**Kick-off: walking decoy for cockroach studies**

Our pest-control service company builds its own field instruments. The behaviour team needs a small six-legged walking robot that looks and moves like a large cockroach, so that it can carry a recorder among live insects without scattering them. We will build two a year.

**What it must do**
- Walk at 0.3 m/s on smooth, dry indoor floors, for 20 minutes on a charge.
- Carry a 10 g recorder on its back. The team tapes it on.
- Turn at 60 degrees a second or more without stopping. A pause gives it away.
- Take commands from a phone, notice obstacles ahead before it hits them, feel contact on either side of the head, and report the light level.

**Size and looks**
- Body no longer than 115 mm, feelers excepted, and no wider than 75 mm over the feet.
- It must pass under a 40 mm gap without the recorder.
- No more than 45 g without the recorder.
- Amber winged back, thin dark legs, two feelers.

**Handling**
- It charges from the lead already in our kits: magnetic, two-pole, 5 V. Its socket is 12.5 x 4 x 4 mm with contacts 2.8 mm apart, and the plug pulls off at 3 N. Charging and switching off must not need the back removed.
- Drive motors wear out first. A worn one must come out without anyone having to set the gait again.

**Making it**
- Our own instrument makers build it at the bench: fine metalwork and soldering.
- Two pieces a year pay for no moulds or press tools, and every outside cutting order carries a minimum charge.
- Aim for 600 euros each in materials, bought parts and outside work. Bench hours are counted separately.

---

## What 55 grams ask of six legs

I size for the limit: 45 g plus the 10 g recorder, or 0.54 N. The robot walks on three feet at a time, two on one side and the middle one on the other. That middle foot carries about half, 0.27 N.

The hardest steady case is all three feet skidding. At a friction of 0.8 they drag with 0.43 N.

At 0.3 m/s an insect this size takes short, quick steps. With steps of about 14 mm it needs more than 21 a second.

## One motor or many

| Option | At the brief's limits | Verdict |
|---|---|---|
| Two 1.5 g linear servos per leg | 12 x 1.5 = 18 g. The leg root peaks at 117 mm/s and the servo gives 55 | too slow |
| One motor for each side | the sides lose step, and the tripods with them | no |
| One motor, lengthwise shaft, bevel gears | three bevel pairs to cut and shim | more bench work |
| One motor, row of spur gears | one hob module, and the phase is fixed by the teeth | chosen |

Three crank gears of 30 teeth stand 12.04 mm apart with 12-tooth idlers between them. The idlers sit 17.14 degrees above the line of cranks. At that rise all three cranks mesh in phase. The middle crank points opposite to the other two.

Each gear has a crank at both ends. Six upright posts hang on the crank pins. A rod and an arch tie each set of three posts into one rigid tripod frame, and the two frames circle half a turn apart.

## Stride without hopping

The crank throw is 1.6 mm. Each leg swivels in its post, and its tail slides through a hip 5.4 to 5.5 mm inboard, so the fore-and-aft stroke is levered up. The middle foot moves 3.2 + 2 x 24 x sin 16.2° = 16.6 mm. The front foot moves about 12.5 mm and the rear one 13.7 mm, so the mean is 14.3 mm.

If the lift were levered too, the body would rise about 1.6 x 4.8 = 7.7 mm a step. Falling that far takes 40 ms, and half a step lasts 21 ms, so the robot would hop. The hips therefore ride freely up and down pins, and the feet rise and sink only by the throw.

The legs are the springs: 0.4 mm wire in front, 0.5 mm elsewhere, with one open coil at the knee. I estimate that a tripod gives about 2 mm under load. That puts the bounce near √(9.81/0.002)/2π = 11 Hz, half the step rate. Wire 1.4 times as thick would be 3.8 times as stiff and would bounce at the step rate itself. Under its steady load the middle leg sees 0.27 N x 19.4 mm = 5.2 N mm at its sleeve, or 430 MPa, and about 550 with the drag of a skid. It takes some 14,000 such loads in 20 minutes, so its fatigue life under the shocks of walking has still to be worked out.

## Torque and speed at the cranks

- **Reduction:** 33/9 x 30/12 = 9.17 to 1. Both pairs have 42 teeth of module 0.3, so every centre distance is 6.3 mm.
- **Speed:** 6,400 / 9.17 = 698 rpm. Two steps a turn give 2 x 14.3 x 698 / 60 = 0.33 m/s.
- **Needed:** 0.43 N x 1.6 mm x a mean leverage of 4.8 = 3.3 mNm with every foot skidding, plus about 1 mNm for the pivots (estimate).
- **Available:** 0.6 mNm x 9.17 x 0.85 = 4.7 mNm from a 10 x 8 x 15 mm motor. The 0.4 mNm to spare hangs on the estimate, so pivot friction must be measured.
- **Jammed foot:** a cut-out at 0.35 A limits the cranks to 7.4 mNm, or 4.6 N on one pin. A 0.8 mm crank pin then sees 4.6 N x 2.6 mm = 12 N mm, or 240 MPa; quenched and tempered 42CrMo4 yields at 900. Webs, bushes and leg wires aren't yet calculated for that load.

## Turning on the move

The six hip pins are fixed in a belly plate that two linear servos shift 1 mm either way. On one side the hip lever shortens from 5.4 to 4.4 mm and the stride grows. On the other side it shrinks. The mean strides become about 16.3 and 12.8 mm. Over a track of about 56 mm and 23 steps a second, that turns the robot some 80 degrees a second. The servo's lead screw holds its place without power.

## A frame for the soldering bench

One 0.8 mm spine carries all the axles of the drive. Its holes are drilled in one jig, so gear centres don't depend on bent wire. The shell, the cells, and the head and power boards hang on 1 mm copper wire, bent and soldered. A printed chassis would have to hold 6.3 mm gear centres in plastic, and nothing could be soldered to it.

The spine, belly plate, bearer, two braces and yoke all come from the same 0.8 mm phosphor bronze, so there is one cutting order for that sheet. The cost aim decides this.

| Pieces | Material | Process |
|---|---|---|
| Spine, belly plate, bearer, braces, yoke | phosphor bronze 0.8 | laser-cut; axle and pin holes drilled, plate slots milled |
| Hoops, rails, tail cage, cell bow | copper wire 1.0 | bent |
| Crank gears, reduction wheel | steel C45 | turned, hobbed, blackened |
| Idlers, pinions | brass C360 | turned, hobbed |
| Bushes | phosphor bronze | turned, reamed |
| Crank webs | brass C260 | laser-cut, drilled in a jig, broached |
| Crank pins, hip pins | 42CrMo4 | turned |
| Posts, sleeves | brass C260 tube | sawn |
| Rods, arches, swivels, legs, feelers | spring steel 301 | bent |
| Shell, socket holder | resin | printed |

The shell snaps onto a wire hoop. It comes off when the hoop's sides are pinched.

## Supply, senses and wires

Two 70 mAh pouch cells lie one under the head and one in the tail. At 1.2 W they last 0.14 Ah x 3.7 V / 1.2 W = 26 minutes. The bought parts also include the motor, two servos, a slide switch, the charging socket, a Bluetooth module and the sensors.

The head board carries a distance sensor, two proximity sensors and a light sensor. Each feeler is a grounded wire standing in a plated ring, and a touch closes the contact.

The socket and the switch both face the floor, so the shell stays on. The loom runs over the motor and along the spine, held off the cranks by two clips. No wire goes to a moving part.

## Building in two heats

1. Solder bushes, gear pins and wire frame to the spine with Sn96Ag4 (221 °C).
2. Fit the gears, and pin each crank in phase with a wire through gear and spine. Solder webs, posts and rods with Sn77In20Ag3, which flows at 187 °C and leaves the first joints solid.
3. Fit servos, belly plate and legs, then motor, boards and wires.
4. Fit the cells, then the shell.

For service, one screw holds the motor. Its pinion is 3.48 mm across and leaves through the 4.05 mm pilot hole, so the gears stay meshed and the gait stays set.

## Check against the brief

| Target | Verdict |
|---|---|
| Body 115 mm, feet 75 mm, gap 40 mm | length and width met: 100 and about 67 mm. Height 37 mm at the top of a step with the body level. Rocking by 9 degrees would bring the tail end to about 40, so under a gap the controller must keep out of that speed band; to be tested |
| 45 g | 35 g estimated; to be weighed |
| 0.3 m/s with 10 g | 0.33 calculated without slip; to be tested |
| 20 minutes | 26 calculated; to be tested. With both servos moving all the time, about 15: a miss, so the firmware must limit them to 40 % of the time |
| 60 degrees a second | about 80 calculated; to be tested |
| Phone, obstacles, touch, light | hardware in place; firmware still to be written |
| Charge and switch with the back on | met: both face the floor, and the socket is 12.5 x 4 x 4 mm with contacts 2.8 mm apart |
| Motor out, gait kept | met, with the shell off and two leads unsoldered |
| Looks | amber shell with veined wings, dark legs, feelers; the foot caps are red and must become black; to be judged among insects |
| No moulds or press tools | met |
| 600 euros | not costed; served by one drive motor, one sheet for six pieces and bent wire. The brass webs need a second cutting order; quotes must be added up before release |

Weak spots that stay open:
- The feet lift by 3.2 mm at most, less what the legs give, so this is a robot for smooth floors.
- I expect the body to rock between 250 and 550 crank rpm. The controller must run through that band.
- It will drift somewhat with the steering centred, and the operator has to correct it.
- The fatigue life of the leg wires, and the strength of webs, bushes and leg wires with a foot jammed, have still to be calculated.
- The gears are open to dust.
- The back has no fixing for the recorder beyond tape.

design.py (build123d, millimetres) builds the pieces and their assembly, and ends with product, the parts list, where each made piece names the folder of its shop programs. Its other words: bodies: what moves as one, the first standing still; joins: how the copies of a body hold; joints: a tree, each at 0 in the pose drawn; stops: copies that meet at the end of a range; loops: pins that close a linkage; couples: gears, screws, belts and cables; cables: drawn only; order: each copy with the way it comes from, and how far; show: about six seconds of the product at work; carries: the load of its use; yearly: how many are made in a year; spec: the ratings, loads, sizes and flows of such a product; drives: what moves each axis; tools: tool points with their payload; balances: it walks, flies, swims or balances. Part 1 of 3:

FILE: design.py
"""Robot cockroach: one motor, a row of three crank gears, two tripod frames, six wire legs and two steering servos.

x is the robot's left, y points to the tail, z is up; y = 0 at the middle crank.
"""

import math
from collections import namedtuple

from build123d import *


SIDES = (1, -1)  # left, right
ACROSS, AFT, UP = Vector(1, 0, 0), Vector(0, 1, 0), Vector(0, 0, 1)
BASE = (Align.CENTER, Align.CENTER, Align.MIN)

# Stock
COPPER_D, COPPER_BEND = 1.0, 1.5  # frame wire, hard-drawn
STEEL_D, STEEL_BEND = 0.8, 1.0  # wire of swivels, leg tails and skids
ROD_D, ROD_BEND = 1.2, 1.5  # wire of the tripod frames, which bear the legs' bending
TUBE_D, TUBE_BORE = 1.4, 0.9  # brass posts
SHEET = 0.8  # spine, belly plate, bearer, braces and yoke
SHIM = 0.3  # cell shelf and switch cradle
BOARD = 0.8
END_PLAY = 0.05
RUN_PLAY = 0.05  # on the diameter of a running fit
SOLDER_GAP = 0.05  # on the diameter of a soldered seat
CUT_PLAY = 0.1  # on the width of a slit that takes a sheet
COLLAR_L, COLLAR_BORE = 0.8, 0.85
LEAD_IN = 0.2  # chamfer on the end of a turned piece or wire that goes into a hole
SCREW_D, SCREW_PITCH, SCREW_L, SCREW_HOLE = 1.6, 0.35, 3, 1.7

# Gear train: 9.2 to 1 from the motor to the cranks
MODULE, SHIFT, BACKLASH = 0.3, 0.3, 0.05
CRANK_TEETH, IDLER_TEETH, WHEEL_TEETH, PINION_TEETH = 30, 12, 33, 9
MESH = MODULE * (CRANK_TEETH + IDLER_TEETH) / 2  # the same for the motor's pair
IDLER_ANGLE = 720 / (CRANK_TEETH + IDLER_TEETH)  # at this rise all three cranks mesh in phase
REDUCTION_ANGLE, MOTOR_ANGLE = 10, 46
CRANK_Z, THROW = 17.5, 1.6  # heights are without load: standing on six legs, robot and payload sink 1
CRANK_TURNS = (0, 180, 0)  # front, middle, rear
CRANK_PITCH = 2 * MESH * math.cos(math.radians(IDLER_ANGLE))
GEAR_X, GEAR_W = -2.2, 1.4  # outer face and width of a crank gear
TIMING_R, TIMING_D = 2.9, 1.0  # a wire through gear and spine holds each crank in phase while the frames are soldered
IDLER_X, IDLER_W = -2.6, 1.8
WHEEL_W, SPIGOT_D, SPIGOT_PRESS = 0.9, 2.5, 0.03
PINION_X, PINION_W, PINION_BORE = -3.8, 1.5, 1.05
MOTOR_FLAT = 0.4  # from the axis: keys the pinion on the motor shaft
GEAR_BORE, GEAR_FLANGE_D, GEAR_FLANGE_H = 1.5, 3.0, 0.3  # the flange of a gear's pin is soldered flat on the spine
GROOVE_D, GROOVE_W, GROOVE_LAND = 1.2, 0.4, 1.0  # for a DIN 6799 clip
E_CLIP_D, E_CLIP_T, E_CLIP_GAP = 2.9, 0.3, 1.0
JOURNAL_D, BUSH_BORE, BUSH_D, BUSH_FLANGE_D, BUSH_FLANGE_H = 1.96, 2.0, 3.0, 3.6, 0.3
WEB_X, WEB_T, SHAFT_END_D, SHAFT_FLAT = 4.1, 1.2, 1.5, 0.6  # inner face and thickness of a crank web; the flat keys it
WEB_HUB_R, WEB_TIP_R = 1.6, 1.3
GEAR_PLAY = 0.1
CRANK_PIN_X = 8.6  # outer end of a crank pin and of its bearing
PIN_FLANGE_D, PIN_FLANGE_H = 2.4, 0.3  # of crank pins and hip pins: soldered flat, it takes the pin's bending
BEARING_X = WEB_X + WEB_T + PIN_FLANGE_H + GEAR_PLAY
BEARING_D, BEARING_L = 2.5, CRANK_PIN_X - BEARING_X
POST_AHEAD, SEAT_D = 1.5, 1.5  # a post stands in a round seat in the front of its bearing


def on_circle(centre, radius, angle):
    return centre[0] + radius * math.cos(math.radians(angle)), centre[1] + radius * math.sin(math.radians(angle))


CRANKS = [(k * CRANK_PITCH, CRANK_Z) for k in (-1, 0, 1)]  # (y, z): front, middle, rear
IDLERS = [on_circle(crank, MESH, IDLER_ANGLE) for crank in CRANKS[:2]]
REDUCTION = on_circle(CRANKS[2], MESH, REDUCTION_ANGLE)
MOTOR = on_circle(REDUCTION, MESH, MOTOR_ANGLE)

# Motor, size M20. Its pilot centres it and the screw behind it clamps it, so that it comes off with the gears in place
MOTOR_D, MOTOR_FLATS, MOTOR_L, MOTOR_CAP = 10, 8, 15, 1.5
MOTOR_PILOT, MOTOR_SCREWS, MOTOR_SHAFT_D, MOTOR_SHAFT_L = 4, 7.4, 1.0, 4.5
MOTOR_EDGE, MOTOR_KEY = 0.6, (2, 1.2, 0.4)  # the can's drawn edge; a key of the cap lies in a notch of each flat
MOTOR_SCREW = (MOTOR[0] + MOTOR_SCREWS / 2, MOTOR[1])

# Legs. Each swivels in its post, which bears its load and lifts it no higher than the crank goes. Its tail slides through
# a hip, which rides up and down a pin under the belly plate: so only the crank's fore and aft stroke is levered up.
# The legs are the robot's springs: their wire is so fine that the body bounces at half the rate of the steps, and floats over them.
# Per pair: post and hip from the middle, the leg's mean turn aft; from the post: tail and knee along the thigh, foot outward and aft; the wire
Pair = namedtuple("Pair", "name post_x hip_x splay tail knee foot_out foot_aft wire")
PAIRS = [
    Pair("Front", 8.2, 2.8, -8, 7.8, 12.5, 18.4, -11, 0.4),
    Pair("Middle", 7.9, 2.4, 0, 7.3, 14, 24, 1.7, 0.5),
    Pair("Rear", 8.2, 2.8, 8, 7.6, 12.5, 21, 17, 0.5),
]
SWIVEL_Z, POST_L = 8.5, 12
THIGH_SLOPE, THIGH_AFT = 10, 2 * STEEL_BEND  # a sleeve lies this far behind its post
SLEEVE_D, SLEEVE_BORE, SLEEVE_L = 2.0, 1.7, 3.6  # tail and swivel fill it, one over the other, with the leg ahead of them; all are soldered in it
LEG_TAIL_L, LEG_AHEAD = 12, 0.52
LEG_FLAT_L, LEG_FLAT = 2, (0.4, 1.96)  # a leg's root is pressed flat, so many diameters thick and wide, and keyed by it against tail and swivel
KNEE_BENDS, KNEE_GAP = 5, 0.25  # a knee is one open coil
HIP_D, HIP_ENDS, HIP_AFT = 2.0, (-1, 2.2), 1.3
HIP_BORE, HIP_PIN_L, HIP_PIN_SEAT = 1.0, 5.7, 1.2
COVER_D, COVER_BORE, COVER_GAP = 1.2, 0.35, 0.3  # covers are stretched onto the wire, and caps onto the covers
COVER_FROM = STEEL_BEND + SLEEVE_L + COVER_GAP
KNEE_BARE = 2  # on each side of a knee
CAP_D, CAP_BORE, CAP_L = 2.2, 1.1, 4

# Tripod frames
ROD_Z, ROD_LAP = 15.7, 5  # every end of a rod or arch lies this far along a post
ARCH_AFT, ARCH_SHOULDER_Z, ARCH_TOP_Z, ARCH_END_Z = 5.9, 24.5, 26.5, 22
ARCH_LEAD = 35  # degrees ahead of a middle post's inner side, clear of its bearing

# Belly plate and steering: the servos shift the hips sideways
PLATE_W, PLATE_Y, PLATE_TOP = 8.6, (-17.2, 16.4), 12.5
PLATE_Z = PLATE_TOP - SHEET
STEER = 1.0  # each end of the plate, each way
SLOT_W, SLOT_RUN = 2.8, 2 * STEER + 0.3
HANGERS_Y = (-CRANK_PITCH / 2, CRANK_PITCH / 2)
SLOT_RELIEF = 0.4  # the front slot guides the plate; the rear one, of the same length, is so much wider, for the hangers' error of pitch
SLOTS = [(y, SLOT_RUN - more, SLOT_W + more) for y, more in zip(HANGERS_Y, (0, SLOT_RELIEF))]  # place, run, width
HANGER_D, HANGER_FLANGE_D, HANGER_FLANGE_H, HANGER_SLIT, HANGER_NOTCH, WASHER_T = 2.8, 4.4, 0.5, 1.1, 0.3, 0.4
FORK_D, FORK_GAP, FORK_LAP, FORK_PAST = 0.6, 1.1, 7, 2  # from each end of the plate to its servo
FORK_Z = PLATE_Z - FORK_D / 2
SERVOS_Y, SERVOS_Z = (-24, 26), (15.6, 14.6)  # the lead screws: front, rear
FORK_DROP, PEG_PAST = SERVOS_Z[1] - FORK_Z, 1.4  # a fork's middle lies so far under its lead screw, and the peg reaches so far past it
FORK_STEP_Y = (-17.9, -20.4)  # here the front fork rises to its servo
SERVO_BOARD, SERVO_BOARD_Y, SERVO_BOARD_Z = (16.4, 12, 0.7), 3.6, 3.1
SERVO_HOLES, SERVO_HOLE_D = (14, 9.6), 1.2  # in the corners of its board
SERVO_MODULE, SERVO_TEETH, SERVO_GEAR_X, SERVO_LEAD = 0.2, (34, 12), -9.7, 0.5
SERVO_MESH = SERVO_MODULE * sum(SERVO_TEETH) / 2
SERVO_SCREW_D, SERVO_MOTOR_D, SERVO_PEG_D = 1.4, 4.6, 1.0
SERVO_TOPS = [z + SERVO_BOARD_Z + SERVO_BOARD[2] for z in SERVOS_Z]
# The bearer crosses the spine over the front servo, and the tail yoke over the rear one; two pegs of each enter the board's holes
BEARER_L = SERVO_HOLES[0] + SHEET
BEARER_Y, YOKE_Y = (y + math.copysign(SERVO_BOARD_Y + SERVO_HOLES[1] / 2, y) for y in SERVOS_Y)

# Wire frame
FRAME_X, FRONT_Y, REAR_Y = 12, -20.3, 18.8
FRONT_TOP, REAR_TOP, SKID_Z, LAP = 23, 12.7, 6, 3
SKID_PAST = 1  # beyond the eyes of the hoops
BOW_Y, BOW_Z = -28.4, 11
RAIL_Z, RAIL_END = 14.2, (11, YOKE_Y + (SHEET + COPPER_D) / 2, 8.4)
TAIL_X, TAIL_Y, TAIL_Z, TAIL_LOW = 7.5, (39, 55), 17.2, (52.3, 12.2)
SPINE_Z, SPINE_Y, BEAM_H = (14.9, 21), (-33.6, 35.4), 1.8
RADIO_Z = SERVO_TOPS[0] + BEAM_H

# Three cross plates tie the wire frame to the spine. Outlines are (x, z), of the left half where there are two
SEAT_WALL, WIRE_SEAT = 0.9, COPPER_D + SOLDER_GAP
# Front hoop and shell hoop lie in a hook of the spine. The front brace, halved into the spine behind them, shuts it and is soldered along both
FRONT_BRACE_Y, HALVING_Z = FRONT_Y + (COPPER_D + SHEET) / 2, 20
FRONT_BRACE = [(1.5, 17.8), (1.5, 19.5), (4, 21.8), (FRAME_X - COPPER_BEND, 22.4), (FRAME_X - COPPER_BEND, FRONT_TOP + 1.5 * COPPER_D)]
# The rear brace stands on the rear hoop's left half, with its tenon through the spine; on the right the reduction wheel runs
REAR_BRACE_Z, REAR_TENON = REAR_TOP + COPPER_D / 2, (14.1, 16.1)
REAR_BRACE = [(SHEET / 2, REAR_BRACE_Z), (FRAME_X - COPPER_BEND, REAR_BRACE_Z), (FRAME_X - COPPER_BEND, 14.3), (1.6, 17), (SHEET / 2, 17)]
TENON_PAST = 0.3
# The tail yoke sits on the spine's tenon. Rails and tail cage lie in its notches, the rails' ends along its feet, and the feet stand in the socket holder
YOKE_TENON, YOKE_TOP, YOKE_BAR_Z = (19.3, 20.9), 21.8, 20.4
YOKE_INSIDE, YOKE_FOOT = SERVO_BOARD[0] / 2 + 0.2, (RAIL_END[0] + COPPER_D / 2, 9.4)
YOKE_NOTCH_X, YOKE_NOTCH_Z, YOKE_LIP_X = 9.75, (RAIL_Z - COPPER_BEND, 16.2), 10.6
YOKE = [
    (YOKE_INSIDE, SERVO_TOPS[1]), (YOKE_INSIDE, YOKE_FOOT[1]), YOKE_FOOT, (YOKE_FOOT[0], YOKE_NOTCH_Z[0]), *((YOKE_NOTCH_X, z) for z in YOKE_NOTCH_Z),
    (YOKE_LIP_X, YOKE_NOTCH_Z[1]), (YOKE_LIP_X, SERVO_TOPS[1]), (YOKE_INSIDE, YOKE_BAR_Z), (3.5, YOKE_BAR_Z), (1.4, YOKE_TOP),
]

# Electrics
HEAD_FOOT, HEAD_LEAN = (0, -32.6, 8.2), 14
HEAD_OUTLINE = [(3.5, -2), (5, -1), (8, 4.5), (8.7, 15.5), (4, 18.6)]
CHEEK_AT = (7.3, 12.6)  # where the cheek rail lies on the back of the head board
RANGE_AT, EYE_AT, LIGHT_AT, FEELER_AT = (0, 11), (4.9, 5.9), (0, 16), (7.2, 14.2)
Leads = namedtuple("Leads", "count pitch")  # of a sensor: they pass through the board and are soldered on its back
RANGE_LEADS, EYE_LEADS, LIGHT_LEADS = Leads(3, 2.54), Leads(3, 1.27), Leads(2, 2.54)
LEAD_D, LEAD_HOLE, LEAD_L = 0.45, 0.6, 1.4
SHROUD_POINTS = [(3.9, 0), (2.7, 2.9), (-2.7, 2.9), (-3.9, 0), (-2.7, -2.9), (2.7, -2.9)]  # the mouth of the range sensor's black sleeve
FEELER_D, FEELER_RING = 0.5, 1.0  # a feeler is rooted on the cheek rail and stands free in a plated ring of the head board
FEELER_ROOT = (0.12, 0.45)  # shares of the rail's length
FEELER_SLEEVE_D, FEELER_SLEEVE_BORE, FEELER_SLEEVE_L = 0.9, 0.45, 2.5  # stretched onto the wire
HEAD_CELL, HEAD_CELL_Y, CELL_BOARD = (21, 8.8, 4.5), -25.8, 1.2
CELL_SEAM = (0.15, 1.5)  # the step where a pouch's side seam is folded up
SHELF = (19, HEAD_CELL[1], SHIM)  # soldered under the cell bow: the head cell's whole top is taped to it
CELL_PAD_T, CELL_TAPE, BAND_W = 0.4, 0.15, 9  # foam over the head cell; black tape under it, with a band round cell, shelf and bow
TAIL_CELL, TAIL_CELL_Y = (12.4, 15.6, 3.6), 44.9
TAIL_WRAP_L = 8.5
TAIL_PAD = (13.4, TAIL_WRAP_L, 0.5)  # holds the tail cell, and keeps it off the headers' solder joints
HOLDER, HOLDER_Y, HOLDER_Z, HOLDER_FLOOR = (2 * RAIL_END[0], 5.6, 4.8), YOKE_Y + SHEET / 2, 10.1, 0.8
# A magnetic 2-pole charging socket with flat contacts: its plug needs no push, and comes off with 3 N
SOCKET, SOCKET_PITCH, SOCKET_PIN, SOCKET_PLAY = (12.5, 4, 4), 2.8, (0.7, 1.6), 0.2
SOCKET_MAGNETS, SOCKET_MAGNET_D, SOCKET_PAD_D = 8.5, 3, 1.6
SOCKET_TOP = HOLDER_Z + HOLDER[2] / 2 - HOLDER_FLOOR
RADIO, RADIO_Y = (12, 11.6, 0.8), -27.6
POWER_BOARD, POWER_Y = (16, 17.6), 44.8
CONTROL_BOARD, CONTROL_Y, STACK = (15, 15), 38.2, 4
HEADER_X, HEADER_Y, HEADER_PINS, HEADER_PITCH, HEADER_HOLE = 6.2, 40.8, 6, 1.27, 0.65  # two 1.27 mm pin headers
SWITCH, SWITCH_ALONG, SWITCH_TRAVEL, SWITCH_PITCH = (8.5, 3.7, 3.5), 3, 2, 2.5  # in the corner of the rear hoop, so far along the left rail
SWITCH_CASE_H, SWITCH_CORNER = 2.7, 0.4
# The switch's case is soldered into a cradle, whose two tabs take the lever's push; its web is soldered down and along the rail
CRADLE_TAB, CRADLE_WEB = 2, (-3.5, 3.3)
SWITCH_PIN_L = 1.2  # cut short; the one beside the servo is not used
POWER_Z = TAIL_Z + COPPER_D / 2
CONTROL_Z = POWER_Z + BOARD + STACK
# Rows of wire pads: the first pad, the step to the next, their nets
PadRow = namedtuple("PadRow", "first step nets")
PAD_PITCH = 1.3
POWER_PADS = {
    "rear servo": PadRow((-3.4, -7.4), (PAD_PITCH, 0), ("REAR", "GND", "VSW")), "front servo": PadRow((0.8, -7.4), (PAD_PITCH, 0), ("VSW", "GND", "FRONT")),
    "motor": PadRow((6.2, 2.1), (0, PAD_PITCH), ("OUT1", "OUT2")), "switch": PadRow((6.2, 5.4), (0, PAD_PITCH), ("VSW", "FUSED")),
    "charge": PadRow((-6.2, 1.8), (0, PAD_PITCH), ("CHARGE", "GND")), "head cell": PadRow((-6.2, 5.4), (0, PAD_PITCH), ("GND", "VBAT")),
    "tail cell": PadRow((2.6, 7.7), (-4 * PAD_PITCH, 0), ("GND", "VBAT")),
}
HEADER_NETS = {1: ("FRONT", "IN2", "IN1", "GND", "+3V3", "GND"), -1: ("REAR", "SENSE", "GND", "GND", "+3V3", "GND")}  # left and right, from the front
HEAD_NETS = ("FEEL_R", "EYE_R", "RANGE", "LIGHT", "EYE_L", "FEEL_L", "GND", "+3V3")
CONTROL_PADS = PadRow((-4.5 * PAD_PITCH, -6.1), (PAD_PITCH, 0), (*HEAD_NETS, "TX", "RX"))
HEAD_PADS = PadRow((-3.5 * PAD_PITCH, 14.2), (PAD_PITCH, 0), HEAD_NETS)  # on the back
WIRE_D, POWER_WIRE_D = 0.35, 0.45
CLIP_D, CLIP_X, CLIP_Z, CLIPS_Y = 0.5, 3.5, (16.6, 19.1, 21.9), (-7.7, 7.7)  # two hooks keep the loom off the cranks
LOOM_SLEEVE = ((2, -21.5, 25.9), (0.5, -32, 24.5))  # from, to
LOOM_SLEEVE_D, LOOM_SLEEVE_BORE = 2.6, 2.1

# Shell: plan outlines of the left half, nose to tail
RIM_Z, SHELL_WALL = 27.4, 0.7
WINGS = [(0, -31), (8, -30.5), (14, -28.8), (19, -25.5), (23, -19.5), (26, -9), (26, 6), (24, 23), (20, 38.5), (14.5, 49), (8.5, 55), (0, 57)]
SHIELD = [(0, -43), (5.5, -42.3), (10.5, -40), (14.8, -36.3), (17, -32.8), (16, -30.6), (12.5, -28), (7, -23.5), (0, -22)]
HOOD = [(0, -39), (6, -37.5), (10.5, -32.5), (10.5, -26.5), (6, -21), (0, -19.5)]
DOMES = [(WINGS, 9, 7.3), (SHIELD, -31, 3.2), (HOOD, -28, 5.6)]  # outline, y of the crown, height
LEVELS = [(1, 0), (0.965, 0.22), (0.86, 0.52), (0.7, 0.76), (0.5, 0.91), (0.28, 0.975), (0.06, 1)]  # share of the outline, share of the height
# Relief: each band lies between two lines. The upper wing laps over the other, and its lap is rippled
WING_LAP = ([(-5, -23), (-8, -13), (-9, -1), (-8.5, 11), (-7, 23), (-3, 37)], [(4, -23), (9.5, -11), (13, 7), (14, 24), (12, 38), (5, 49)])
SHOULDER_VEIN = ([(9, -25), (11.5, -15), (14.5, -3), (16, 10), (16, 24), (14, 37)], [(13, -26), (16, -16), (19, -3), (20.5, 10), (19.5, 24), (16, 38)])
BRANCH_VEIN = ([(16.6, -13), (20.5, -11), (24, -7.5)], [(16.4, -16), (21, -13.8), (24.5, -10.3)])  # from the shoulder toward the rim
LAP_STEP, VEIN_H, RELIEF_SUNK = 0.3, 0.3, 0.1
RIPPLES, RIPPLE_H, RIPPLE_BOW, CROSS_VEINS, CROSS_VEIN_H = 24, 0.22, 2, 8, 0.08
HOOP_Z = RIM_Z + 0.7
HOOP_PLAN = [(16, -21), (22.3, -14), (23.4, 2), (21, 23), (16, 38.5)]
# Six saddles sit on the hoop. Four have a barb, past which the hoop's sides spring; sections are outward and up from the wire
SADDLE_L = 2.6
SADDLE = [(-1.2, 6), (-1.2, 0), (1.3, 0), (1.3, 6)]
BARBED_SADDLE = [(-1.2, 6), (-1.2, 0.3), (0.15, 0.3), (0.15, -0.6), (0.6, -1.2), (1.4, -1.2), (1.4, 6)]


def mirrored(half):
    """A path through the left points and back through their images on the right."""
    half = [Vector(p) for p in half]
    return half + [Vector(-p.X, p.Y, p.Z) for p in half[::-1]]


def placed(origin, x_dir, y_dir):
    """The place of a flat piece, by its origin and two of its directions."""
    return Location(Plane(origin, x_dir, Vector(x_dir).cross(Vector(y_dir))))


def along(origin, direction):
    """The place of a round piece whose axis runs from origin in that direction."""
    return Location(Plane(origin, z_dir=direction))


def on_axle(x, centre, angle=0.0):
    """The place of a piece on a cross axle at (y, z), turned by angle."""
    return Location(Plane.YZ.offset(x)) * Pos(*centre) * Rot(0, 0, angle)


def meshed(angle, teeth, toward, other_teeth):
    """The turn of the gear that meshes, in direction toward, with one that is turned by angle."""
    return toward + 180 - (angle - toward) * teeth / other_teeth + 180 / other_teeth


HEAD = Plane(HEAD_FOOT, ACROSS, (0, -math.cos(math.radians(HEAD_LEAN)), -math.sin(math.radians(HEAD_LEAN))))


def on_head(x, y, z=BOARD):
    return HEAD.from_local_coords((x, y, z))


SLOPE = math.radians(THIGH_SLOPE)
THIGH = Vector(math.cos(SLOPE), 0, math.sin(SLOPE))  # of a left leg, about the corner of its swivel: x outward, y aft
SWIVEL_AT = AFT * THIGH_AFT
LEG_TAIL_AT = SWIVEL_AT + THIGH.cross(AFT) * STEEL_D
SLEEVE_AT = (SWIVEL_AT + LEG_TAIL_AT) / 2
THIGH_AT = SLEEVE_AT - AFT * LEG_AHEAD
POST_Z = SWIVEL_Z + STEEL_BEND + COLLAR_L + END_PLAY


def handed(point, side):
    point = Vector(point)
    return Vector(side * point.X, point.Y, point.Z)


def knee_points(pair):
    """The corners of a knee's coil, and the tip of the foot. The coil climbs away from the neighbouring legs."""
    knee, tip = THIGH_AT + THIGH * pair.knee, Vector(pair.foot_out, pair.foot_aft, CAP_D / 2 - SWIVEL_Z)
    normal, bend = THIGH.cross(tip - knee).normalized(), THIGH.get_angle(tip - knee)
    inward, step, radius = normal.cross(THIGH), (360 + bend) / KNEE_BENDS, 1.03 * STEEL_BEND
    centre = knee - THIGH * radius * math.tan(math.radians(bend / 2)) + inward * radius
    climb = normal * math.copysign(pair.wire + KNEE_GAP, normal.Y * (pair.splay or -1)) / (KNEE_BENDS - 1)
    turns = [on_circle((0, 0), radius / math.cos(math.radians(step / 2)), (k + 0.5) * step) for k in range(KNEE_BENDS)]
    return [*(centre - inward * u + THIGH * v + climb * k for k, (u, v) in enumerate(turns)), tip]


class Leg:
    """Where the links of one leg stand: the cranks lie level, with the right front pin aft."""

    def __init__(self, row, side):
        self.pair, self.row, self.side = PAIRS[row], row, side
        self.name = f"{'left' if side > 0 else 'right'} {self.pair.name.lower()}"
        self.phase = side if row == 1 else -side
        self.tripod = "right tripod" if self.phase > 0 else "left tripod"
        self.pin = Vector(side * self.pair.post_x, CRANKS[row][0] + self.phase * THROW, CRANK_Z)
        self.post = Vector(self.pin.X, self.pin.Y - POST_AHEAD, POST_Z)
        lever, jog, splay = self.pair.post_x - self.pair.hip_x, THIGH_AFT - HIP_AFT, math.radians(self.pair.splay)
        hip_y = CRANKS[row][0] - POST_AHEAD - lever * math.tan(splay) + jog / math.cos(splay)
        reach = math.hypot(lever, self.post.Y - hip_y)
        swing = math.atan2(self.post.Y - hip_y, lever) + math.asin(jog / reach)
        self.place = Pos(self.post.X, self.post.Y, SWIVEL_Z) * Rot(0, 0, side * math.degrees(swing))
        self.aft, self.thigh = self.at(AFT) - self.place.position, self.at(THIGH) - self.place.position
        self.hip = Vector(side * self.pair.hip_x, hip_y, SWIVEL_Z + STEEL_D / math.cos(SLOPE) - math.sqrt(reach**2 - jog**2) * math.tan(SLOPE))
        self.sleeve, self.tail = self.at(SLEEVE_AT + THIGH * STEEL_BEND), self.at(LEG_TAIL_AT - THIGH * self.pair.tail)
        self.cover = self.at(THIGH_AT + THIGH * COVER_FROM)
        self.knee, self.tip = map(self.at, knee_points(self.pair)[-2:])
        self.shin = (self.tip - self.knee).normalized()

    def at(self, point):
        return (self.place * Pos(handed(point, self.side))).position

    def collars(self):
        """Under the post, seated on the swivel's bend, and over it."""
        return [Pos(self.post - UP * (COLLAR_L + END_PLAY)), Pos(self.post + UP * (POST_L + END_PLAY))]


LEGS = [Leg(row, side) for row in range(3) for side in SIDES]

# Bent wires: corner points, diameter, and the radius of the bends (one for all, or one for each)
Bent = namedtuple("Bent", "points d radius")
EYE_R = (COPPER_D + STEEL_D + SOLDER_GAP) / 2


def hoop(y, top):
    """Its two ends are curled into eyes for the skids."""
    neck = EYE_R * math.tan(math.radians(30))
    eye = [(FRAME_X + x, y, SKID_Z + z) for x, z in ((-EYE_R, neck), (-EYE_R, -EYE_R), (EYE_R, -EYE_R), (EYE_R, neck), (0, 2 * neck))]
    bends = (EYE_R,) * 4 + (COPPER_BEND,)
    return Bent(mirrored([*eye, (FRAME_X, y, top)]), COPPER_D, bends + bends[::-1])


FRONT_HOOP, REAR_HOOP = hoop(FRONT_Y, FRONT_TOP), hoop(REAR_Y, REAR_TOP)
LAP_Y = FRONT_Y - COPPER_D
CELL_BOW = Bent(mirrored([(FRAME_X, LAP_Y, BOW_Z + LAP + 0.5), (FRAME_X, LAP_Y, BOW_Z), (FRAME_X, BOW_Y, BOW_Z)]), COPPER_D, (COPPER_BEND, 4, 4, COPPER_BEND))
CHEEK_RAIL = Bent(mirrored([(FRAME_X, LAP_Y, FRONT_TOP - 4.5), (FRAME_X, LAP_Y, FRONT_TOP - 0.5), on_head(*CHEEK_AT, -COPPER_D / 2)]), COPPER_D, COPPER_BEND)
RAIL_FROM = Vector(FRAME_X, REAR_Y + COPPER_D, RAIL_Z)
RAIL_RUN = Vector(*RAIL_END[:2], RAIL_Z) - RAIL_FROM
REAR_RAIL = Bent([(0, -5.5), (0, 0), (RAIL_RUN.length, 0), (RAIL_RUN.length, RAIL_END[2] - RAIL_Z)], COPPER_D, COPPER_BEND)
TAIL_CAGE = Bent(mirrored([*(RAIL_FROM + RAIL_RUN * k + UP * COPPER_D for k in (0.65, 0.9)), *((TAIL_X, y, TAIL_Z) for y in TAIL_Y), (TAIL_X, *TAIL_LOW)]), COPPER_D, COPPER_BEND)
HOOP_HALF = [(TAIL_X + COPPER_D, TAIL_Y[0] + 7, TAIL_Z), (TAIL_X + COPPER_D, TAIL_Y[0] + 2.5, TAIL_Z), *((x, y, HOOP_Z) for x, y in HOOP_PLAN[::-1]), (FRAME_X - 2, FRONT_Y, FRONT_TOP + COPPER_D)]
HOOP_BENDS = (COPPER_BEND, 4, 25, 25, 8, 3, COPPER_BEND)
SHELL_HOOP = Bent(mirrored(HOOP_HALF), COPPER_D, HOOP_BENDS + HOOP_BENDS[::-1])
CLIP_ROOT = (SHEET + CLIP_D) / 2
LOOM_CLIP = Bent([(x, 0, CLIP_Z[k]) for x, k in ((CLIP_ROOT, 0), (CLIP_ROOT, 1), (CLIP_X, 1), (CLIP_X, 2), (CLIP_ROOT, 2))], CLIP_D, 1.5 * CLIP_D)
SKID_FROM, SKID_L = FRONT_Y - SKID_PAST, REAR_Y - FRONT_Y + 2 * SKID_PAST

# Coupling rod and arch lie about the middle post's mean place. The left tripod has the same rod, turned half round
ROD_X = PAIRS[0].post_x + (TUBE_D + ROD_D) / 2
COUPLING_ROD = Bent([(-ROD_X, way * CRANK_PITCH, ROD_Z - drop) for way, drop in ((-1, ROD_LAP), (-1, 0), (1, 0), (1, ROD_LAP))], ROD_D, ROD_BEND)


def arch_wire(phase):
    """Down an end post, along the rod, over the gears and down the far middle post."""
    x, y, z = -phase * ROD_X, phase * CRANK_PITCH, ROD_Z + ROD_D
    foot = Vector(x, phase * ARCH_AFT, 0)
    run = handed(on_circle((PAIRS[1].post_x, 0), (TUBE_D + ROD_D) / 2, 180 + ARCH_LEAD), phase) - foot
    rows = [(0, z), (0, ARCH_SHOULDER_Z), (0.55, ARCH_TOP_Z), (1, ARCH_END_Z), (1, ARCH_END_Z - ROD_LAP)]  # share of the span, height
    return Bent([(x, y, z + ROD_LAP), (x, y, z), *(foot + run * k + UP * height for k, height in rows)], ROD_D, (ROD_BEND, ROD_BEND, 2, 8, ROD_BEND))


def swivel_wire(side):
    top = POST_Z + POST_L + END_PLAY + COLLAR_L + LEAD_IN - SWIVEL_Z
    return Bent([handed(p, side) for p in (UP * top, (0, 0, 0), SWIVEL_AT, SWIVEL_AT + THIGH * (STEEL_BEND + SLEEVE_L))], STEEL_D, STEEL_BEND)


def leg_wire(row, side):
    return Bent([handed(p, side) for p in (THIGH_AT + THIGH * STEEL_BEND, *knee_points(PAIRS[row]))], PAIRS[row].wire, STEEL_BEND)


def fork_wire(end):
    """A hairpin that lies under the belly plate and round a servo's peg."""
    x, way, z = (FORK_GAP + FORK_D) / 2, math.copysign(1, SERVOS_Y[end]), SERVOS_Z[end] - FORK_DROP
    step = [] if end else zip(FORK_STEP_Y, (FORK_Z, z))
    side = [(PLATE_Y[end] - way * FORK_LAP, FORK_Z), *step, (SERVOS_Y[end] + way * FORK_PAST, z)]
    return Bent(mirrored([(x, *at) for at in side]), FORK_D, x)


def feeler_wire(side):
    start, run = CHEEK_RAIL.points[1], CHEEK_RAIL.points[2] - CHEEK_RAIL.points[1]
    over = run.cross(UP).cross(run).normalized() * (COPPER_D + FEELER_D) / 2
    points = [*(start + run * k + over for k in FEELER_ROOT), on_head(*FEELER_AT, -2), on_head(*FEELER_AT, 3), (14, -50, 22), (28, -62, 22), (44, -70.5, 22.5)]
    return Bent([handed(p, side) for p in points], FEELER_D, (3, 3, 2, 20, 60))


def corners(bent):
    """For each bend: where it starts, its middle, where it ends, its radius, its angle and the axis that it turns about."""
    points = [Vector(p) for p in bent.points]
    radii = bent.radius if isinstance(bent.radius, tuple) else [bent.radius] * len(points)
    for before, corner, after, radius in zip(points, points[1:], points[2:], radii):
        a, b = (corner - before).normalized(), (after - corner).normalized()
        angle = a.get_angle(b)
        half = math.radians(angle / 2)
        middle = corner + (b - a).normalized() * radius * (1 / math.cos(half) - 1)
        yield corner - a * radius * math.tan(half), middle, corner + b * radius * math.tan(half), radius, angle, a.cross(b).normalized()


def bent_wire(bent):
    first, second, last = (Vector(bent.points[k]) for k in (0, 1, -1))
    with BuildPart() as wire:
        with BuildLine() as path:
            at = first
            for start, middle, end, *_ in corners(bent):
                if (start - at).length > 1e-6:
                    Line(at, start)
                ThreePointArc(start, middle, end)
                at = end
            Line(at, last)
        with BuildSketch(Plane(first, z_dir=second - first)):
            Circle(bent.d / 2)
        sweep(path=path.wire())
    return wire.part


def tube(length, d=TUBE_D, bore=TUBE_BORE):
    with BuildPart() as piece:
        with BuildSketch():
            Circle(d / 2)
            Circle(bore / 2, mode=Mode.SUBTRACT)
        extrude(amount=length)
    return piece.part


def turned(steps, bore=0.0, lead=()):
    """A round piece along z, from its steps (diameter, from, to). lead: 0 for a chamfer on its lower end, -1 on its upper end."""
    with BuildPart() as piece:
        with BuildSketch(Plane.XZ):
            Polygon((bore / 2, steps[0][1]), *[(d / 2, z) for d, *ends in steps for z in ends], (bore / 2, steps[-1][2]), align=None)
        revolve(axis=Axis.Z)
        for end in lead:
            chamfer(piece.faces().sort_by(Axis.Z)[end].outer_wire().edges(), LEAD_IN)
    return piece.part


def drilled_plate(outline, holes, thickness=SHEET):
    with BuildPart() as plate:
        extrude(outline, amount=thickness, dir=UP)
        for at, d in holes:
            with Locations(at):
                Hole(d / 2)
    return plate.part


def d_hole(d, flat):
    """A circle with a flat on +x."""
    with BuildSketch() as hole:
        Circle(d / 2)
        with Locations((flat + d / 2, 0)):
            Rectangle(d, d, mode=Mode.SUBTRACT)
    return hole.sketch


def tip_d(teeth, shift, module=MODULE):
    return module * (teeth + 2 + 2 * shift)


def gear_outline(teeth, shift, module=MODULE):
    """Involute teeth of 20 degrees, the first one on +x."""
    pitch, tip, pressure = module * teeth / 2, tip_d(teeth, shift, module) / 2, math.radians(20)
    base, root = pitch * math.cos(pressure), tip - 2.25 * module
    involute = lambda r: math.tan(math.acos(base / r)) - math.acos(base / r)
    thick = module * (math.pi / 2 + 2 * shift * math.tan(pressure)) - BACKLASH
    half = lambda r: math.degrees(thick / (2 * pitch) + involute(pitch) - involute(max(r, base)))
    radii = [root + (tip - root) * k / 2 for k in range(3)]
    with BuildSketch() as outline:
        with BuildLine():
            for k in range(teeth):
                at, step = 360 * k / teeth, 360 / teeth
                up, down = ([on_circle((0, 0), r, at + way * half(r)) for r in radii] for way in (-1, 1))
                ThreePointArc(*up)
                RadiusArc(up[-1], down[-1], -tip)
                ThreePointArc(*down[::-1])
                RadiusArc(down[0], on_circle((0, 0), root, at + step - half(root)), -root)
        make_face()
    return outline.sketch


def spur_gear(teeth, shift, width, bore, module=MODULE):
    outline = gear_outline(teeth, shift, module)
    with BuildPart() as gear:
        extrude(outline, amount=width, dir=UP)
        Hole(bore / 2)
    return gear.part


# Frame

def make_front_hoop():
    return bent_wire(FRONT_HOOP)


def make_rear_hoop():
    return bent_wire(REAR_HOOP)


def make_cell_bow():
    return bent_wire(CELL_BOW)


def make_cheek_rail():
    return bent_wire(CHEEK_RAIL)


def make_rear_rail():
    return bent_wire(REAR_RAIL)


def make_tail_cage():
    return bent_wire(TAIL_CAGE)


def make_shell_hoop():
    return bent_wire(SHELL_HOOP)


def make_loom_clip():
    return bent_wire(LOOM_CLIP)


def make_skid():
    with BuildPart() as skid:
        Cylinder(STEEL_D / 2, SKID_L, align=BASE)
    return skid.part


SPINE_HOLES = [
    *[(at, BUSH_D + SOLDER_GAP) for at in CRANKS],
    *[(on_circle(at, TIMING_R, turn), TIMING_D) for at, turn in zip(CRANKS, CRANK_TURNS)],
    *[(at, GEAR_BORE) for at in (*IDLERS, REDUCTION)],
    (MOTOR, MOTOR_PILOT + RUN_PLAY),
    (MOTOR_SCREW, SCREW_HOLE),
]


def spine_outline():
    """Drawn flat, with the robot's y as x and its z as y. Hidden by the gears."""
    (low, high), (nose, tail), (front, rear) = SPINE_Z, SPINE_Y, SERVO_TOPS
    lug, slit, plate = COPPER_D / 2 + SEAT_WALL, SHEET + CUT_PLAY, MOTOR_SCREWS / 2 + 2
    jaws, shoulder = REAR_TOP - 0.6, YOKE_Y - SHEET / 2
    mouth, hook, buttress = FRONT_BRACE_Y - slit / 2, FRONT_TOP + COPPER_D + lug, FRONT_TOP - 0.7
    with BuildSketch() as outline:
        Polygon(
            (nose, front), (FRONT_Y - SEAT_WALL, front), (FRONT_Y - SEAT_WALL, 17.2), (CRANKS[0][0] - 5, low),
            (REAR_Y - lug, low), (REAR_Y - lug, jaws), (REAR_Y + lug, jaws), (REAR_Y + lug, low), (MOTOR[0], rear),
            (shoulder, rear), (shoulder, YOKE_TOP), (MOTOR[0] + plate, YOKE_TOP), (MOTOR[0] + plate, MOTOR[1] + 1.5), (MOTOR[0] + 2.5, MOTOR[1] + 3.2),
            (MOTOR[0] - 2.5, MOTOR[1] + 3.2), (MOTOR[0] - plate, MOTOR[1] + 1.5), (MOTOR[0] - plate - 1.5, high),
            (mouth + slit + 2.5, high), (mouth + slit + 1.2, buttress), (mouth + slit / 2, buttress), (mouth + slit / 2, hook), (FRONT_Y - lug, hook),
            (FRONT_Y - lug, RADIO_Z), (nose, RADIO_Z), align=None,
        )
        fillet(outline.vertices(), 0.3)
        with Locations((FRONT_BRACE_Y, HALVING_Z)):  # halving for the front brace
            Rectangle(slit, hook - HALVING_Z, align=(Align.CENTER, Align.MIN), mode=Mode.SUBTRACT)
        with Locations((FRONT_Y - WIRE_SEAT / 2, FRONT_TOP - WIRE_SEAT / 2)):  # the hook's throat
            RectangleRounded(WIRE_SEAT + slit, WIRE_SEAT + COPPER_D, COPPER_D / 2, align=Align.MIN, mode=Mode.SUBTRACT)
        with Locations((REAR_Y, REAR_TOP - COPPER_D / 2)):  # jaws for the rear hoop
            SlotCenterToCenter(COPPER_D, WIRE_SEAT, rotation=90, mode=Mode.SUBTRACT)
        with Locations((REAR_Y, sum(REAR_TENON) / 2)):  # mortise for the rear brace
            Rectangle(slit, REAR_TENON[1] - REAR_TENON[0] + CUT_PLAY, mode=Mode.SUBTRACT)
        with Locations((shoulder, YOKE_TENON[0])):  # tenon for the tail yoke
            Rectangle(tail - shoulder, YOKE_TENON[1] - YOKE_TENON[0], align=Align.MIN)
        with Locations(*[(y, low) for y in HANGERS_Y]):  # notches for the hangers
            Rectangle(HANGER_D + CUT_PLAY, 2 * HANGER_NOTCH, mode=Mode.SUBTRACT)
        with Locations((BEARER_Y, RADIO_Z)):  # halving for the bearer
            Rectangle(slit, BEAM_H, mode=Mode.SUBTRACT)
    return outline.sketch


def make_spine():
    return drilled_plate(spine_outline(), SPINE_HOLES)


def bearer_outline():
    with BuildSketch() as outline:
        Rectangle(BEARER_L, BEAM_H, align=(Align.CENTER, Align.MIN))
        Rectangle(SHEET + CUT_PLAY, BEAM_H, mode=Mode.SUBTRACT)
        with GridLocations(SERVO_HOLES[0], 0, 2, 1):  # pegs
            Rectangle(SHEET, 2 * SERVO_BOARD[2])
    return outline.sketch


def make_bearer():
    return drilled_plate(bearer_outline(), [])


def front_brace_outline():
    with BuildSketch() as outline:
        Polygon(*mirrored(FRONT_BRACE), align=None)
        fillet(outline.vertices(), 0.3)
        with Locations((0, HALVING_Z)):
            Rectangle(SHEET + CUT_PLAY, HALVING_Z - FRONT_BRACE[0][1], align=(Align.CENTER, Align.MAX), mode=Mode.SUBTRACT)
    return outline.sketch


def make_front_brace():
    return drilled_plate(front_brace_outline(), [])


def rear_brace_outline():
    with BuildSketch() as outline:
        Polygon(*REAR_BRACE, align=None)
        with Locations((SHEET / 2, REAR_TENON[0])):
            Rectangle(SHEET + TENON_PAST, REAR_TENON[1] - REAR_TENON[0], align=(Align.MAX, Align.MIN))
    return outline.sketch


def make_rear_brace():
    return drilled_plate(rear_brace_outline(), [])


def yoke_outline():
    with BuildSketch() as outline:
        Polygon(*mirrored(YOKE), align=None)
        fillet(outline.vertices(), 0.2)
        with Locations((0, sum(YOKE_TENON) / 2)):  # mortise
            Rectangle(SHEET + CUT_PLAY, YOKE_TENON[1] - YOKE_TENON[0] + CUT_PLAY, mode=Mode.SUBTRACT)
        with Locations((0, SERVO_TOPS[1])), GridLocations(SERVO_HOLES[0], 0, 2, 1):  # pegs
            Rectangle(SHEET, 2 * SERVO_BOARD[2])
    return outline.sketch


def make_tail_yoke():
    return drilled_plate(yoke_outline(), [])


CRADLE_INSIDE = SWITCH[0] + SOLDER_GAP
CRADLE_H = RAIL_Z + COPPER_D / 2 - (REAR_TOP - COPPER_D / 2 - SWITCH[2])


def cradle_web():
    """Its front corner follows the rail's bend."""
    with BuildSketch() as web:
        with Locations((CRADLE_WEB[0], 0)):
            Rectangle(CRADLE_WEB[1] - CRADLE_WEB[0], CRADLE_H, align=Align.MIN)
        rear, front = web.vertices().group_by(Axis.Y)[-1].sort_by(Axis.X)
        fillet(front, COPPER_BEND + COPPER_D / 2)
        fillet(rear, COPPER_D / 2)
    return web.sketch


def make_switch_cradle():
    """The web lies in z = 0, with x ahead and y up from the switch's face; the tabs are folded up."""
    web = cradle_web()
    with BuildPart() as cradle:
        with BuildSketch(Plane.XZ):
            RectangleRounded(CRADLE_INSIDE + 2 * SHIM, 2 * CRADLE_TAB, 2 * SHIM, align=(Align.CENTER, Align.MIN))
            with Locations((0, CRADLE_TAB)):
                RectangleRounded(CRADLE_INSIDE, 2 * (CRADLE_TAB - SHIM), SHIM, mode=Mode.SUBTRACT)
                Rectangle(2 * CRADLE_INSIDE, CRADLE_TAB, align=(Align.CENTER, Align.MIN), mode=Mode.SUBTRACT)
        extrude(amount=-SWITCH_CASE_H)
        extrude(web, amount=SHIM, dir=UP)
    return cradle.part


def shelf_outline():
    with BuildSketch() as outline:
        RectangleRounded(*SHELF[:2], 1)
    return outline.sketch


def make_cell_shelf():
    return drilled_plate(shelf_outline(), [], SHELF[2])


def make_socket_holder():
    with BuildPart() as holder:
        Box(*HOLDER)
        for level, radius in ((-1, 1), (0, 0.4)):
            fillet(holder.edges().filter_by(Axis.X).group_by(Axis.Z)[level], radius)
        with Locations((0, RAIL_END[1] - HOLDER_Y)), GridLocations(HOLDER[0], 0, 2, 1):  # grooves for the rails' ends
            Hole(WIRE_SEAT / 2)
        with Locations((0, YOKE_Y - HOLDER_Y, YOKE_FOOT[1] - HOLDER_Z)), GridLocations(HOLDER[0], 0, 2, 1):  # slits, on whose floors the yoke's feet stand
            Box(HOLDER[0] - 2 * YOKE_INSIDE + SOCKET_PLAY, SHEET + SOCKET_PLAY, HOLDER[2], align=BASE, mode=Mode.SUBTRACT)
        with BuildSketch(Plane.XY.offset(SOCKET_TOP - HOLDER_Z)):  # pocket, open below
            SlotOverall(SOCKET[0] + SOCKET_PLAY, SOCKET[1] + SOCKET_PLAY)
        extrude(amount=-SOCKET[2], mode=Mode.SUBTRACT)
        Box(2 * SOCKET_PITCH, 2 * SOCKET_PIN[0], HOLDER[2], mode=Mode.SUBTRACT)  # window for the pins
    return holder.part


# Gear train; z of these pieces is the robot's x

BUSH = [(BUSH_FLANGE_D, -BUSH_FLANGE_H, 0), (BUSH_D, 0, WEB_X - GEAR_PLAY + SHEET / 2)]
CRANK_SHAFT = [
    (SHAFT_END_D, -WEB_X - WEB_T, -WEB_X), (JOURNAL_D, -WEB_X, GEAR_X), (tip_d(CRANK_TEETH, -SHIFT), GEAR_X, GEAR_X + GEAR_W),
    (JOURNAL_D, GEAR_X + GEAR_W, WEB_X), (SHAFT_END_D, WEB_X, WEB_X + WEB_T),
]
CRANK_PIN = [(STEEL_D, 0, WEB_T), (PIN_FLANGE_D, WEB_T, WEB_T + PIN_FLANGE_H), (STEEL_D, WEB_T + PIN_FLANGE_H, CRANK_PIN_X - WEB_X)]
REDUCTION_PINION = [(SPIGOT_D + SPIGOT_PRESS, -WHEEL_W, 0), (tip_d(IDLER_TEETH, SHIFT), 0, IDLER_W)]

def gear_pin(length, closure=0.0):
    """A flanged pin that is soldered into the spine, for a gear of that length and its clip. Past the pinion's teeth it is thinner by closure."""
    d, groove = GEAR_BORE - RUN_PLAY, -GEAR_FLANGE_H - length - GEAR_PLAY - END_PLAY
    land, neck = groove - GROOVE_W, -GEAR_FLANGE_H - IDLER_W
    journal = [(d - closure, groove, neck), (d, neck + LEAD_IN, -GEAR_FLANGE_H)] if closure else [(d, groove, -GEAR_FLANGE_H)]
    return [(d - closure, land - GROOVE_LAND, land), (GROOVE_D, land, groove), *journal, (GEAR_FLANGE_D, -GEAR_FLANGE_H, 0), (d, 0, SHEET)]


# The wheel's press closes the bore of the thin spigot by its whole interference: there the reduction pin is so much thinner
IDLER_PIN, REDUCTION_PIN = gear_pin(IDLER_W), gear_pin(IDLER_W + WHEEL_W, SPIGOT_PRESS)


def make_bush():
    return turned(BUSH, BUSH_BORE, lead=[-1])


def make_crank_gear():
    teeth, shaft = gear_outline(CRANK_TEETH, -SHIFT), turned([CRANK_SHAFT[0], (JOURNAL_D, -WEB_X, WEB_X), CRANK_SHAFT[-1]], lead=[-1])
    with BuildPart() as gear:
        add(shaft)
        extrude(teeth.moved(Pos(0, 0, GEAR_X)), amount=GEAR_W, dir=UP)
        with Locations(*[(-side * (SHAFT_FLAT + 0.5), 0, side * (WEB_X + WEB_T / 2)) for side in SIDES]):  # flats, half a turn apart
            Box(1, SHAFT_END_D, WEB_T, mode=Mode.SUBTRACT)
        with Locations((TIMING_R, 0)):
            Hole(TIMING_D / 2)
    return gear.part


WEB_HOLES = [((THROW, 0), STEEL_D + SOLDER_GAP)]
WEB_SEAT = (SHAFT_END_D + SOLDER_GAP, SHAFT_FLAT + SOLDER_GAP / 2)  # diameter and flat


def web_outline():
    lean = math.degrees(math.acos((WEB_HUB_R - WEB_TIP_R) / THROW))
    hub, tip = ([on_circle(centre, r, way * lean) for way in (1, -1)] for centre, r in (((0, 0), WEB_HUB_R), ((THROW, 0), WEB_TIP_R)))
    with BuildSketch() as outline:
        with BuildLine():
            ThreePointArc(hub[0], (-WEB_HUB_R, 0), hub[1])
            Line(hub[1], tip[1])
            ThreePointArc(tip[1], (THROW + WEB_TIP_R, 0), tip[0])
            Line(tip[0], hub[0])
        make_face()
    return outline.sketch


def make_crank_web():
    blank, seat = drilled_plate(web_outline(), WEB_HOLES, WEB_T), d_hole(*WEB_SEAT)
    with BuildPart() as web:
        add(blank)
        extrude(seat, amount=WEB_T, dir=UP, mode=Mode.SUBTRACT)
    return web.part


def make_crank_pin():
    return turned(CRANK_PIN, lead=[-1])


def make_idler():
    return spur_gear(IDLER_TEETH, SHIFT, IDLER_W, GEAR_BORE)


def make_idler_pin():
    return turned(IDLER_PIN, lead=[0])


def make_reduction_pinion():
    teeth, spigot = make_idler(), turned(REDUCTION_PINION[:1], lead=[0])
    with BuildPart() as pinion:
        add([teeth, spigot])
        Hole(GEAR_BORE / 2)
    return pinion.part


def make_reduction_wheel():
    return spur_gear(WHEEL_TEETH, -SHIFT, WHEEL_W, SPIGOT_D)


def make_reduction_pin():
    return turned(REDUCTION_PIN, lead=[0])


def make_motor_pinion():
    teeth, bore = gear_outline(PINION_TEETH, SHIFT), d_hole(PINION_BORE, MOTOR_FLAT + SOLDER_GAP / 2)
    with BuildPart() as pinion:
        extrude(teeth, amount=PINION_W, dir=UP)
        extrude(bore, amount=PINION_W, dir=UP, mode=Mode.SUBTRACT)
    return pinion.part


# Tripod frames

SEAT_X = POST_AHEAD + (SEAT_D - TUBE_D) / 2
SEAT_Z = (PAIRS[0].post_x + PAIRS[1].post_x) / 2 - BEARING_X
SEAT_L = PAIRS[0].post_x - PAIRS[1].post_x  # long enough for an end post and for a middle one


def make_crank_bearing():
    blank = tube(BEARING_L, BEARING_D)
    with BuildPart() as bearing:
        add(blank)
        with BuildSketch(Plane.XZ):
            with Locations((SEAT_X, SEAT_Z)):
                SlotCenterToCenter(SEAT_L, SEAT_D, rotation=90)
        extrude(amount=BEARING_D, both=True, mode=Mode.SUBTRACT)
    return bearing.part


def make_post():
    return tube(POST_L)


def make_coupling_rod():
    return bent_wire(COUPLING_ROD)


def make_arch(phase):
    return bent_wire(arch_wire(phase))


def make_collar():
    return tube(COLLAR_L, TUBE_D, COLLAR_BORE)


# Belly plate and legs

HIP_PIN = [(HIP_BORE - RUN_PLAY, -PIN_FLANGE_H - HIP_PIN_L, -PIN_FLANGE_H), (PIN_FLANGE_D, -PIN_FLANGE_H, 0), (HIP_PIN_SEAT, 0, SHEET)]
PLATE_HOLES = [((leg.hip.X, leg.hip.Y), HIP_PIN_SEAT + SOLDER_GAP) for leg in LEGS]
# A hanger straddles the spine. Its screw draws the washer against the spigot, whose length sets the plate's play
HANGER_Z, SPIGOT_L = PLATE_Z - END_PLAY, SHEET + 2 * END_PLAY
SLIT_Z = SPINE_Z[0] + HANGER_NOTCH - HANGER_Z
HANGER = [(SLOT_W - RUN_PLAY, 0, SPIGOT_L), (HANGER_FLANGE_D, SPIGOT_L, SPIGOT_L + HANGER_FLANGE_H), (HANGER_D, SPIGOT_L + HANGER_FLANGE_H, SLIT_Z + HANGER_SLIT)]


def plate_outline():
    with BuildSketch() as outline:
        with Locations((0, sum(PLATE_Y) / 2)):
            RectangleRounded(PLATE_W, PLATE_Y[1] - PLATE_Y[0], 1.5)
    return outline.sketch


def make_belly_plate():
    blank = drilled_plate(plate_outline(), PLATE_HOLES)
    with BuildPart() as plate:
        add(blank)
        with BuildSketch():
            for y, run, width in SLOTS:
                with Locations((0, y)):
                    SlotCenterToCenter(run, width)
        extrude(amount=SHEET, mode=Mode.SUBTRACT)
    return plate.part


def make_hanger():
    blank = turned(HANGER, SCREW_D)
    with BuildPart() as hanger:
        add(blank)
        with Locations((0, 0, SLIT_Z)):
            Box(SHEET + CUT_PLAY, HANGER_D, HANGER_SLIT, align=BASE, mode=Mode.SUBTRACT)
    return hanger.part


def make_hanger_washer():
    return tube(WASHER_T, HANGER_FLANGE_D, SCREW_HOLE)


def make_front_fork():
    return bent_wire(fork_wire(0))


def make_rear_fork():
    return bent_wire(fork_wire(1))


def make_hip_pin():
    return turned(HIP_PIN, lead=[0])


def hip_bores(side):
    """A hip lies along z, with y up. For its pin and for the leg's tail: the middle of the bore, its direction and its diameter."""
    return [(Vector(), Vector(0, 1, 0), HIP_BORE), (Vector(0, 0, HIP_AFT), Vector(-side * THIGH.X, THIGH.Z, 0), STEEL_D + RUN_PLAY)]


def make_hip(side):
    with BuildPart() as hip:
        with Locations((0, 0, HIP_ENDS[0])):
            Cylinder(HIP_D / 2, HIP_ENDS[1] - HIP_ENDS[0], align=BASE)
        for middle, direction, d in hip_bores(side):
            with Locations(along(middle, direction)):
                Hole(d / 2)
    return hip.part


def make_swivel(side):
    return bent_wire(swivel_wire(side))


def make_sleeve():
    return tube(SLEEVE_L, SLEEVE_D, SLEEVE_BORE)


def make_leg_tail():
    return turned([(STEEL_D, 0, LEG_TAIL_L)], lead=[0, -1])


def make_leg(row, side):
    bent = leg_wire(row, side)
    wire, root = bent_wire(bent), Plane(bent.points[0], AFT, handed(THIGH, side))
    with BuildPart() as leg:
        add(wire)
        with Locations(root):
            Cylinder(bent.d, LEG_FLAT_L, align=BASE, mode=Mode.SUBTRACT)
            Box(*(share * bent.d for share in LEG_FLAT), LEG_FLAT_L, align=BASE)
    return leg.part


def make_thigh_cover(row):
    return tube(PAIRS[row].knee - KNEE_BARE - COVER_FROM, COVER_D, COVER_BORE)


def make_shin_cover(row):
    leg = LEGS[2 * row]
    return tube((leg.tip - leg.knee).length - KNEE_BARE, COVER_D, COVER_BORE)


def make_foot_cap():
    with BuildPart() as cap:
        Cylinder(CAP_D / 2, CAP_L - CAP_D / 2, align=BASE)
        Sphere(CAP_D / 2)
        fillet(cap.edges().sort_by(Axis.Z)[-1], 0.3)
        Cylinder(CAP_BORE / 2, CAP_L, align=BASE, mode=Mode.SUBTRACT)
    return cap.part


def make_left_feeler():
    return bent_wire(feeler_wire(1))


def make_right_feeler():
    return bent_wire(feeler_wire(-1))


def make_feeler_sleeve():
    return tube(FEELER_SLEEVE_L, FEELER_SLEEVE_D, FEELER_SLEEVE_BORE)


# Boards

HEADER_ROW = [(k - (HEADER_PINS - 1) / 2) * HEADER_PITCH for k in range(HEADER_PINS)]


def pad_places(row):
    return [(row.first[0] + k * row.step[0], row.first[1] + k * row.step[1]) for k in range(len(row.nets))]


def stacked_board(size, middle_y):
    with BuildPart() as board:
        with BuildSketch():
            Rectangle(*size)
            with Locations(*[(side * HEADER_X, HEADER_Y - middle_y + y) for side in SIDES for y in HEADER_ROW]):
                Circle(HEADER_HOLE / 2, mode=Mode.SUBTRACT)
        extrude(amount=BOARD)
    return board.part


def make_power_board():
    return stacked_board(POWER_BOARD, POWER_Y)


def make_control_board():
    return stacked_board(CONTROL_BOARD, CONTROL_Y)


def lead_places(at, leads):
    return [(at[0] + (k - (leads.count - 1) / 2) * leads.pitch, at[1]) for k in range(leads.count)]


def make_head_board():
    sensors = [(RANGE_AT, RANGE_LEADS), (LIGHT_AT, LIGHT_LEADS), *[((side * EYE_AT[0], EYE_AT[1]), EYE_LEADS) for side in SIDES]]
    with BuildPart() as board:
        with BuildSketch():
            Polygon(*mirrored(HEAD_OUTLINE), align=None)
            with Locations(*[(side * FEELER_AT[0], FEELER_AT[1]) for side in SIDES]):
                Circle(FEELER_RING / 2, mode=Mode.SUBTRACT)
            with Locations(*[place for sensor in sensors for place in lead_places(*sensor)]):
                Circle(LEAD_HOLE / 2, mode=Mode.SUBTRACT)
        extrude(amount=BOARD)
    return board.part


# Bought units

def motor_section():
    with BuildSketch() as section:
        Circle(MOTOR_D / 2)
        Rectangle(MOTOR_D, MOTOR_FLATS, mode=Mode.INTERSECT)
    return section.sketch


def motor_keys():
    width, length, depth = MOTOR_KEY
    with BuildPart() as keys:
        with Locations((0, 0, -length)), GridLocations(0, MOTOR_FLATS - depth, 1, 2):
            Box(width, depth, length, align=BASE)
    return keys.part


def make_motor_can():
    section, keys = motor_section(), motor_keys()
    with BuildPart() as can:
        extrude(section, amount=MOTOR_L - MOTOR_CAP, dir=UP)
        fillet(can.edges().filter_by(Axis.Z), 0.8)
        fillet(can.edges().group_by(Axis.Z)[0], MOTOR_EDGE)
        add(keys.moved(Pos(0, 0, MOTOR_L - MOTOR_CAP)), mode=Mode.SUBTRACT)
        with Locations((0, 0, -SHEET)):
            Cylinder(MOTOR_PILOT / 2, SHEET, align=BASE)
            Cylinder((MOTOR_SHAFT_D + SOLDER_GAP) / 2, MOTOR_L - 3, align=BASE, mode=Mode.SUBTRACT)
        with GridLocations(MOTOR_SCREWS, 0, 2, 1):
            Cylinder(SCREW_D / 2, SCREW_L, align=BASE, mode=Mode.SUBTRACT)
    return can.part


def make_motor_cap():
    section, keys = motor_section(), motor_keys()
    with BuildPart() as cap:
        extrude(section, amount=MOTOR_CAP, dir=UP)
        fillet(cap.edges().filter_by(Axis.Z), 0.8)
        add(keys)
        with Locations((0, 0, MOTOR_CAP)):
            Cylinder(MOTOR_PILOT / 2, 0.6, align=BASE)
            with GridLocations(MOTOR_SCREWS, 0, 2, 1):  # solder tags
                Box(0.3, 1.2, 1.4, align=BASE)
    return cap.part


def make_motor_shaft():
    blank = turned([(MOTOR_SHAFT_D, -MOTOR_SHAFT_L, MOTOR_L - 4)])
    with BuildPart() as shaft:
        add(blank)
        with Locations((MOTOR_FLAT + 0.5, 0, -MOTOR_SHAFT_L)):
            Box(1, MOTOR_SHAFT_D, PINION_X + PINION_W + MOTOR_SHAFT_L - SHEET / 2, align=BASE, mode=Mode.SUBTRACT)
    return shaft.part


def make_screw():
    with BuildPart() as screw:
        Cylinder(SCREW_D, 1.3, align=BASE)
        fillet(screw.edges().sort_by(Axis.Z)[-1], 0.7)
        with Locations((0, 0, -SCREW_L)):
            Cylinder(SCREW_D / 2, SCREW_L, align=BASE)
        with Locations((0, 0, 1.3)):
            Box(1.6, 0.4, 1.4, mode=Mode.SUBTRACT)
            Box(0.4, 1.6, 1.4, mode=Mode.SUBTRACT)
    return screw.part


def make_e_clip():
    with BuildPart() as clip:
        with BuildSketch():
            Circle(E_CLIP_D / 2)
            Circle(GROOVE_D / 2, mode=Mode.SUBTRACT)
            Polygon((0, E_CLIP_GAP / 2), (0, -E_CLIP_GAP / 2), (0.5, -E_CLIP_GAP / 2), (1.5, -1), (1.5, 1), (0.5, E_CLIP_GAP / 2), align=None, mode=Mode.SUBTRACT)
        extrude(amount=E_CLIP_T)
    return clip.part


# A servo's parts lie about the middle of its lead screw, which runs along x; its motor is on +y and its gears on -x

SERVO_SPAN = SERVO_BOARD[0] - 0.4
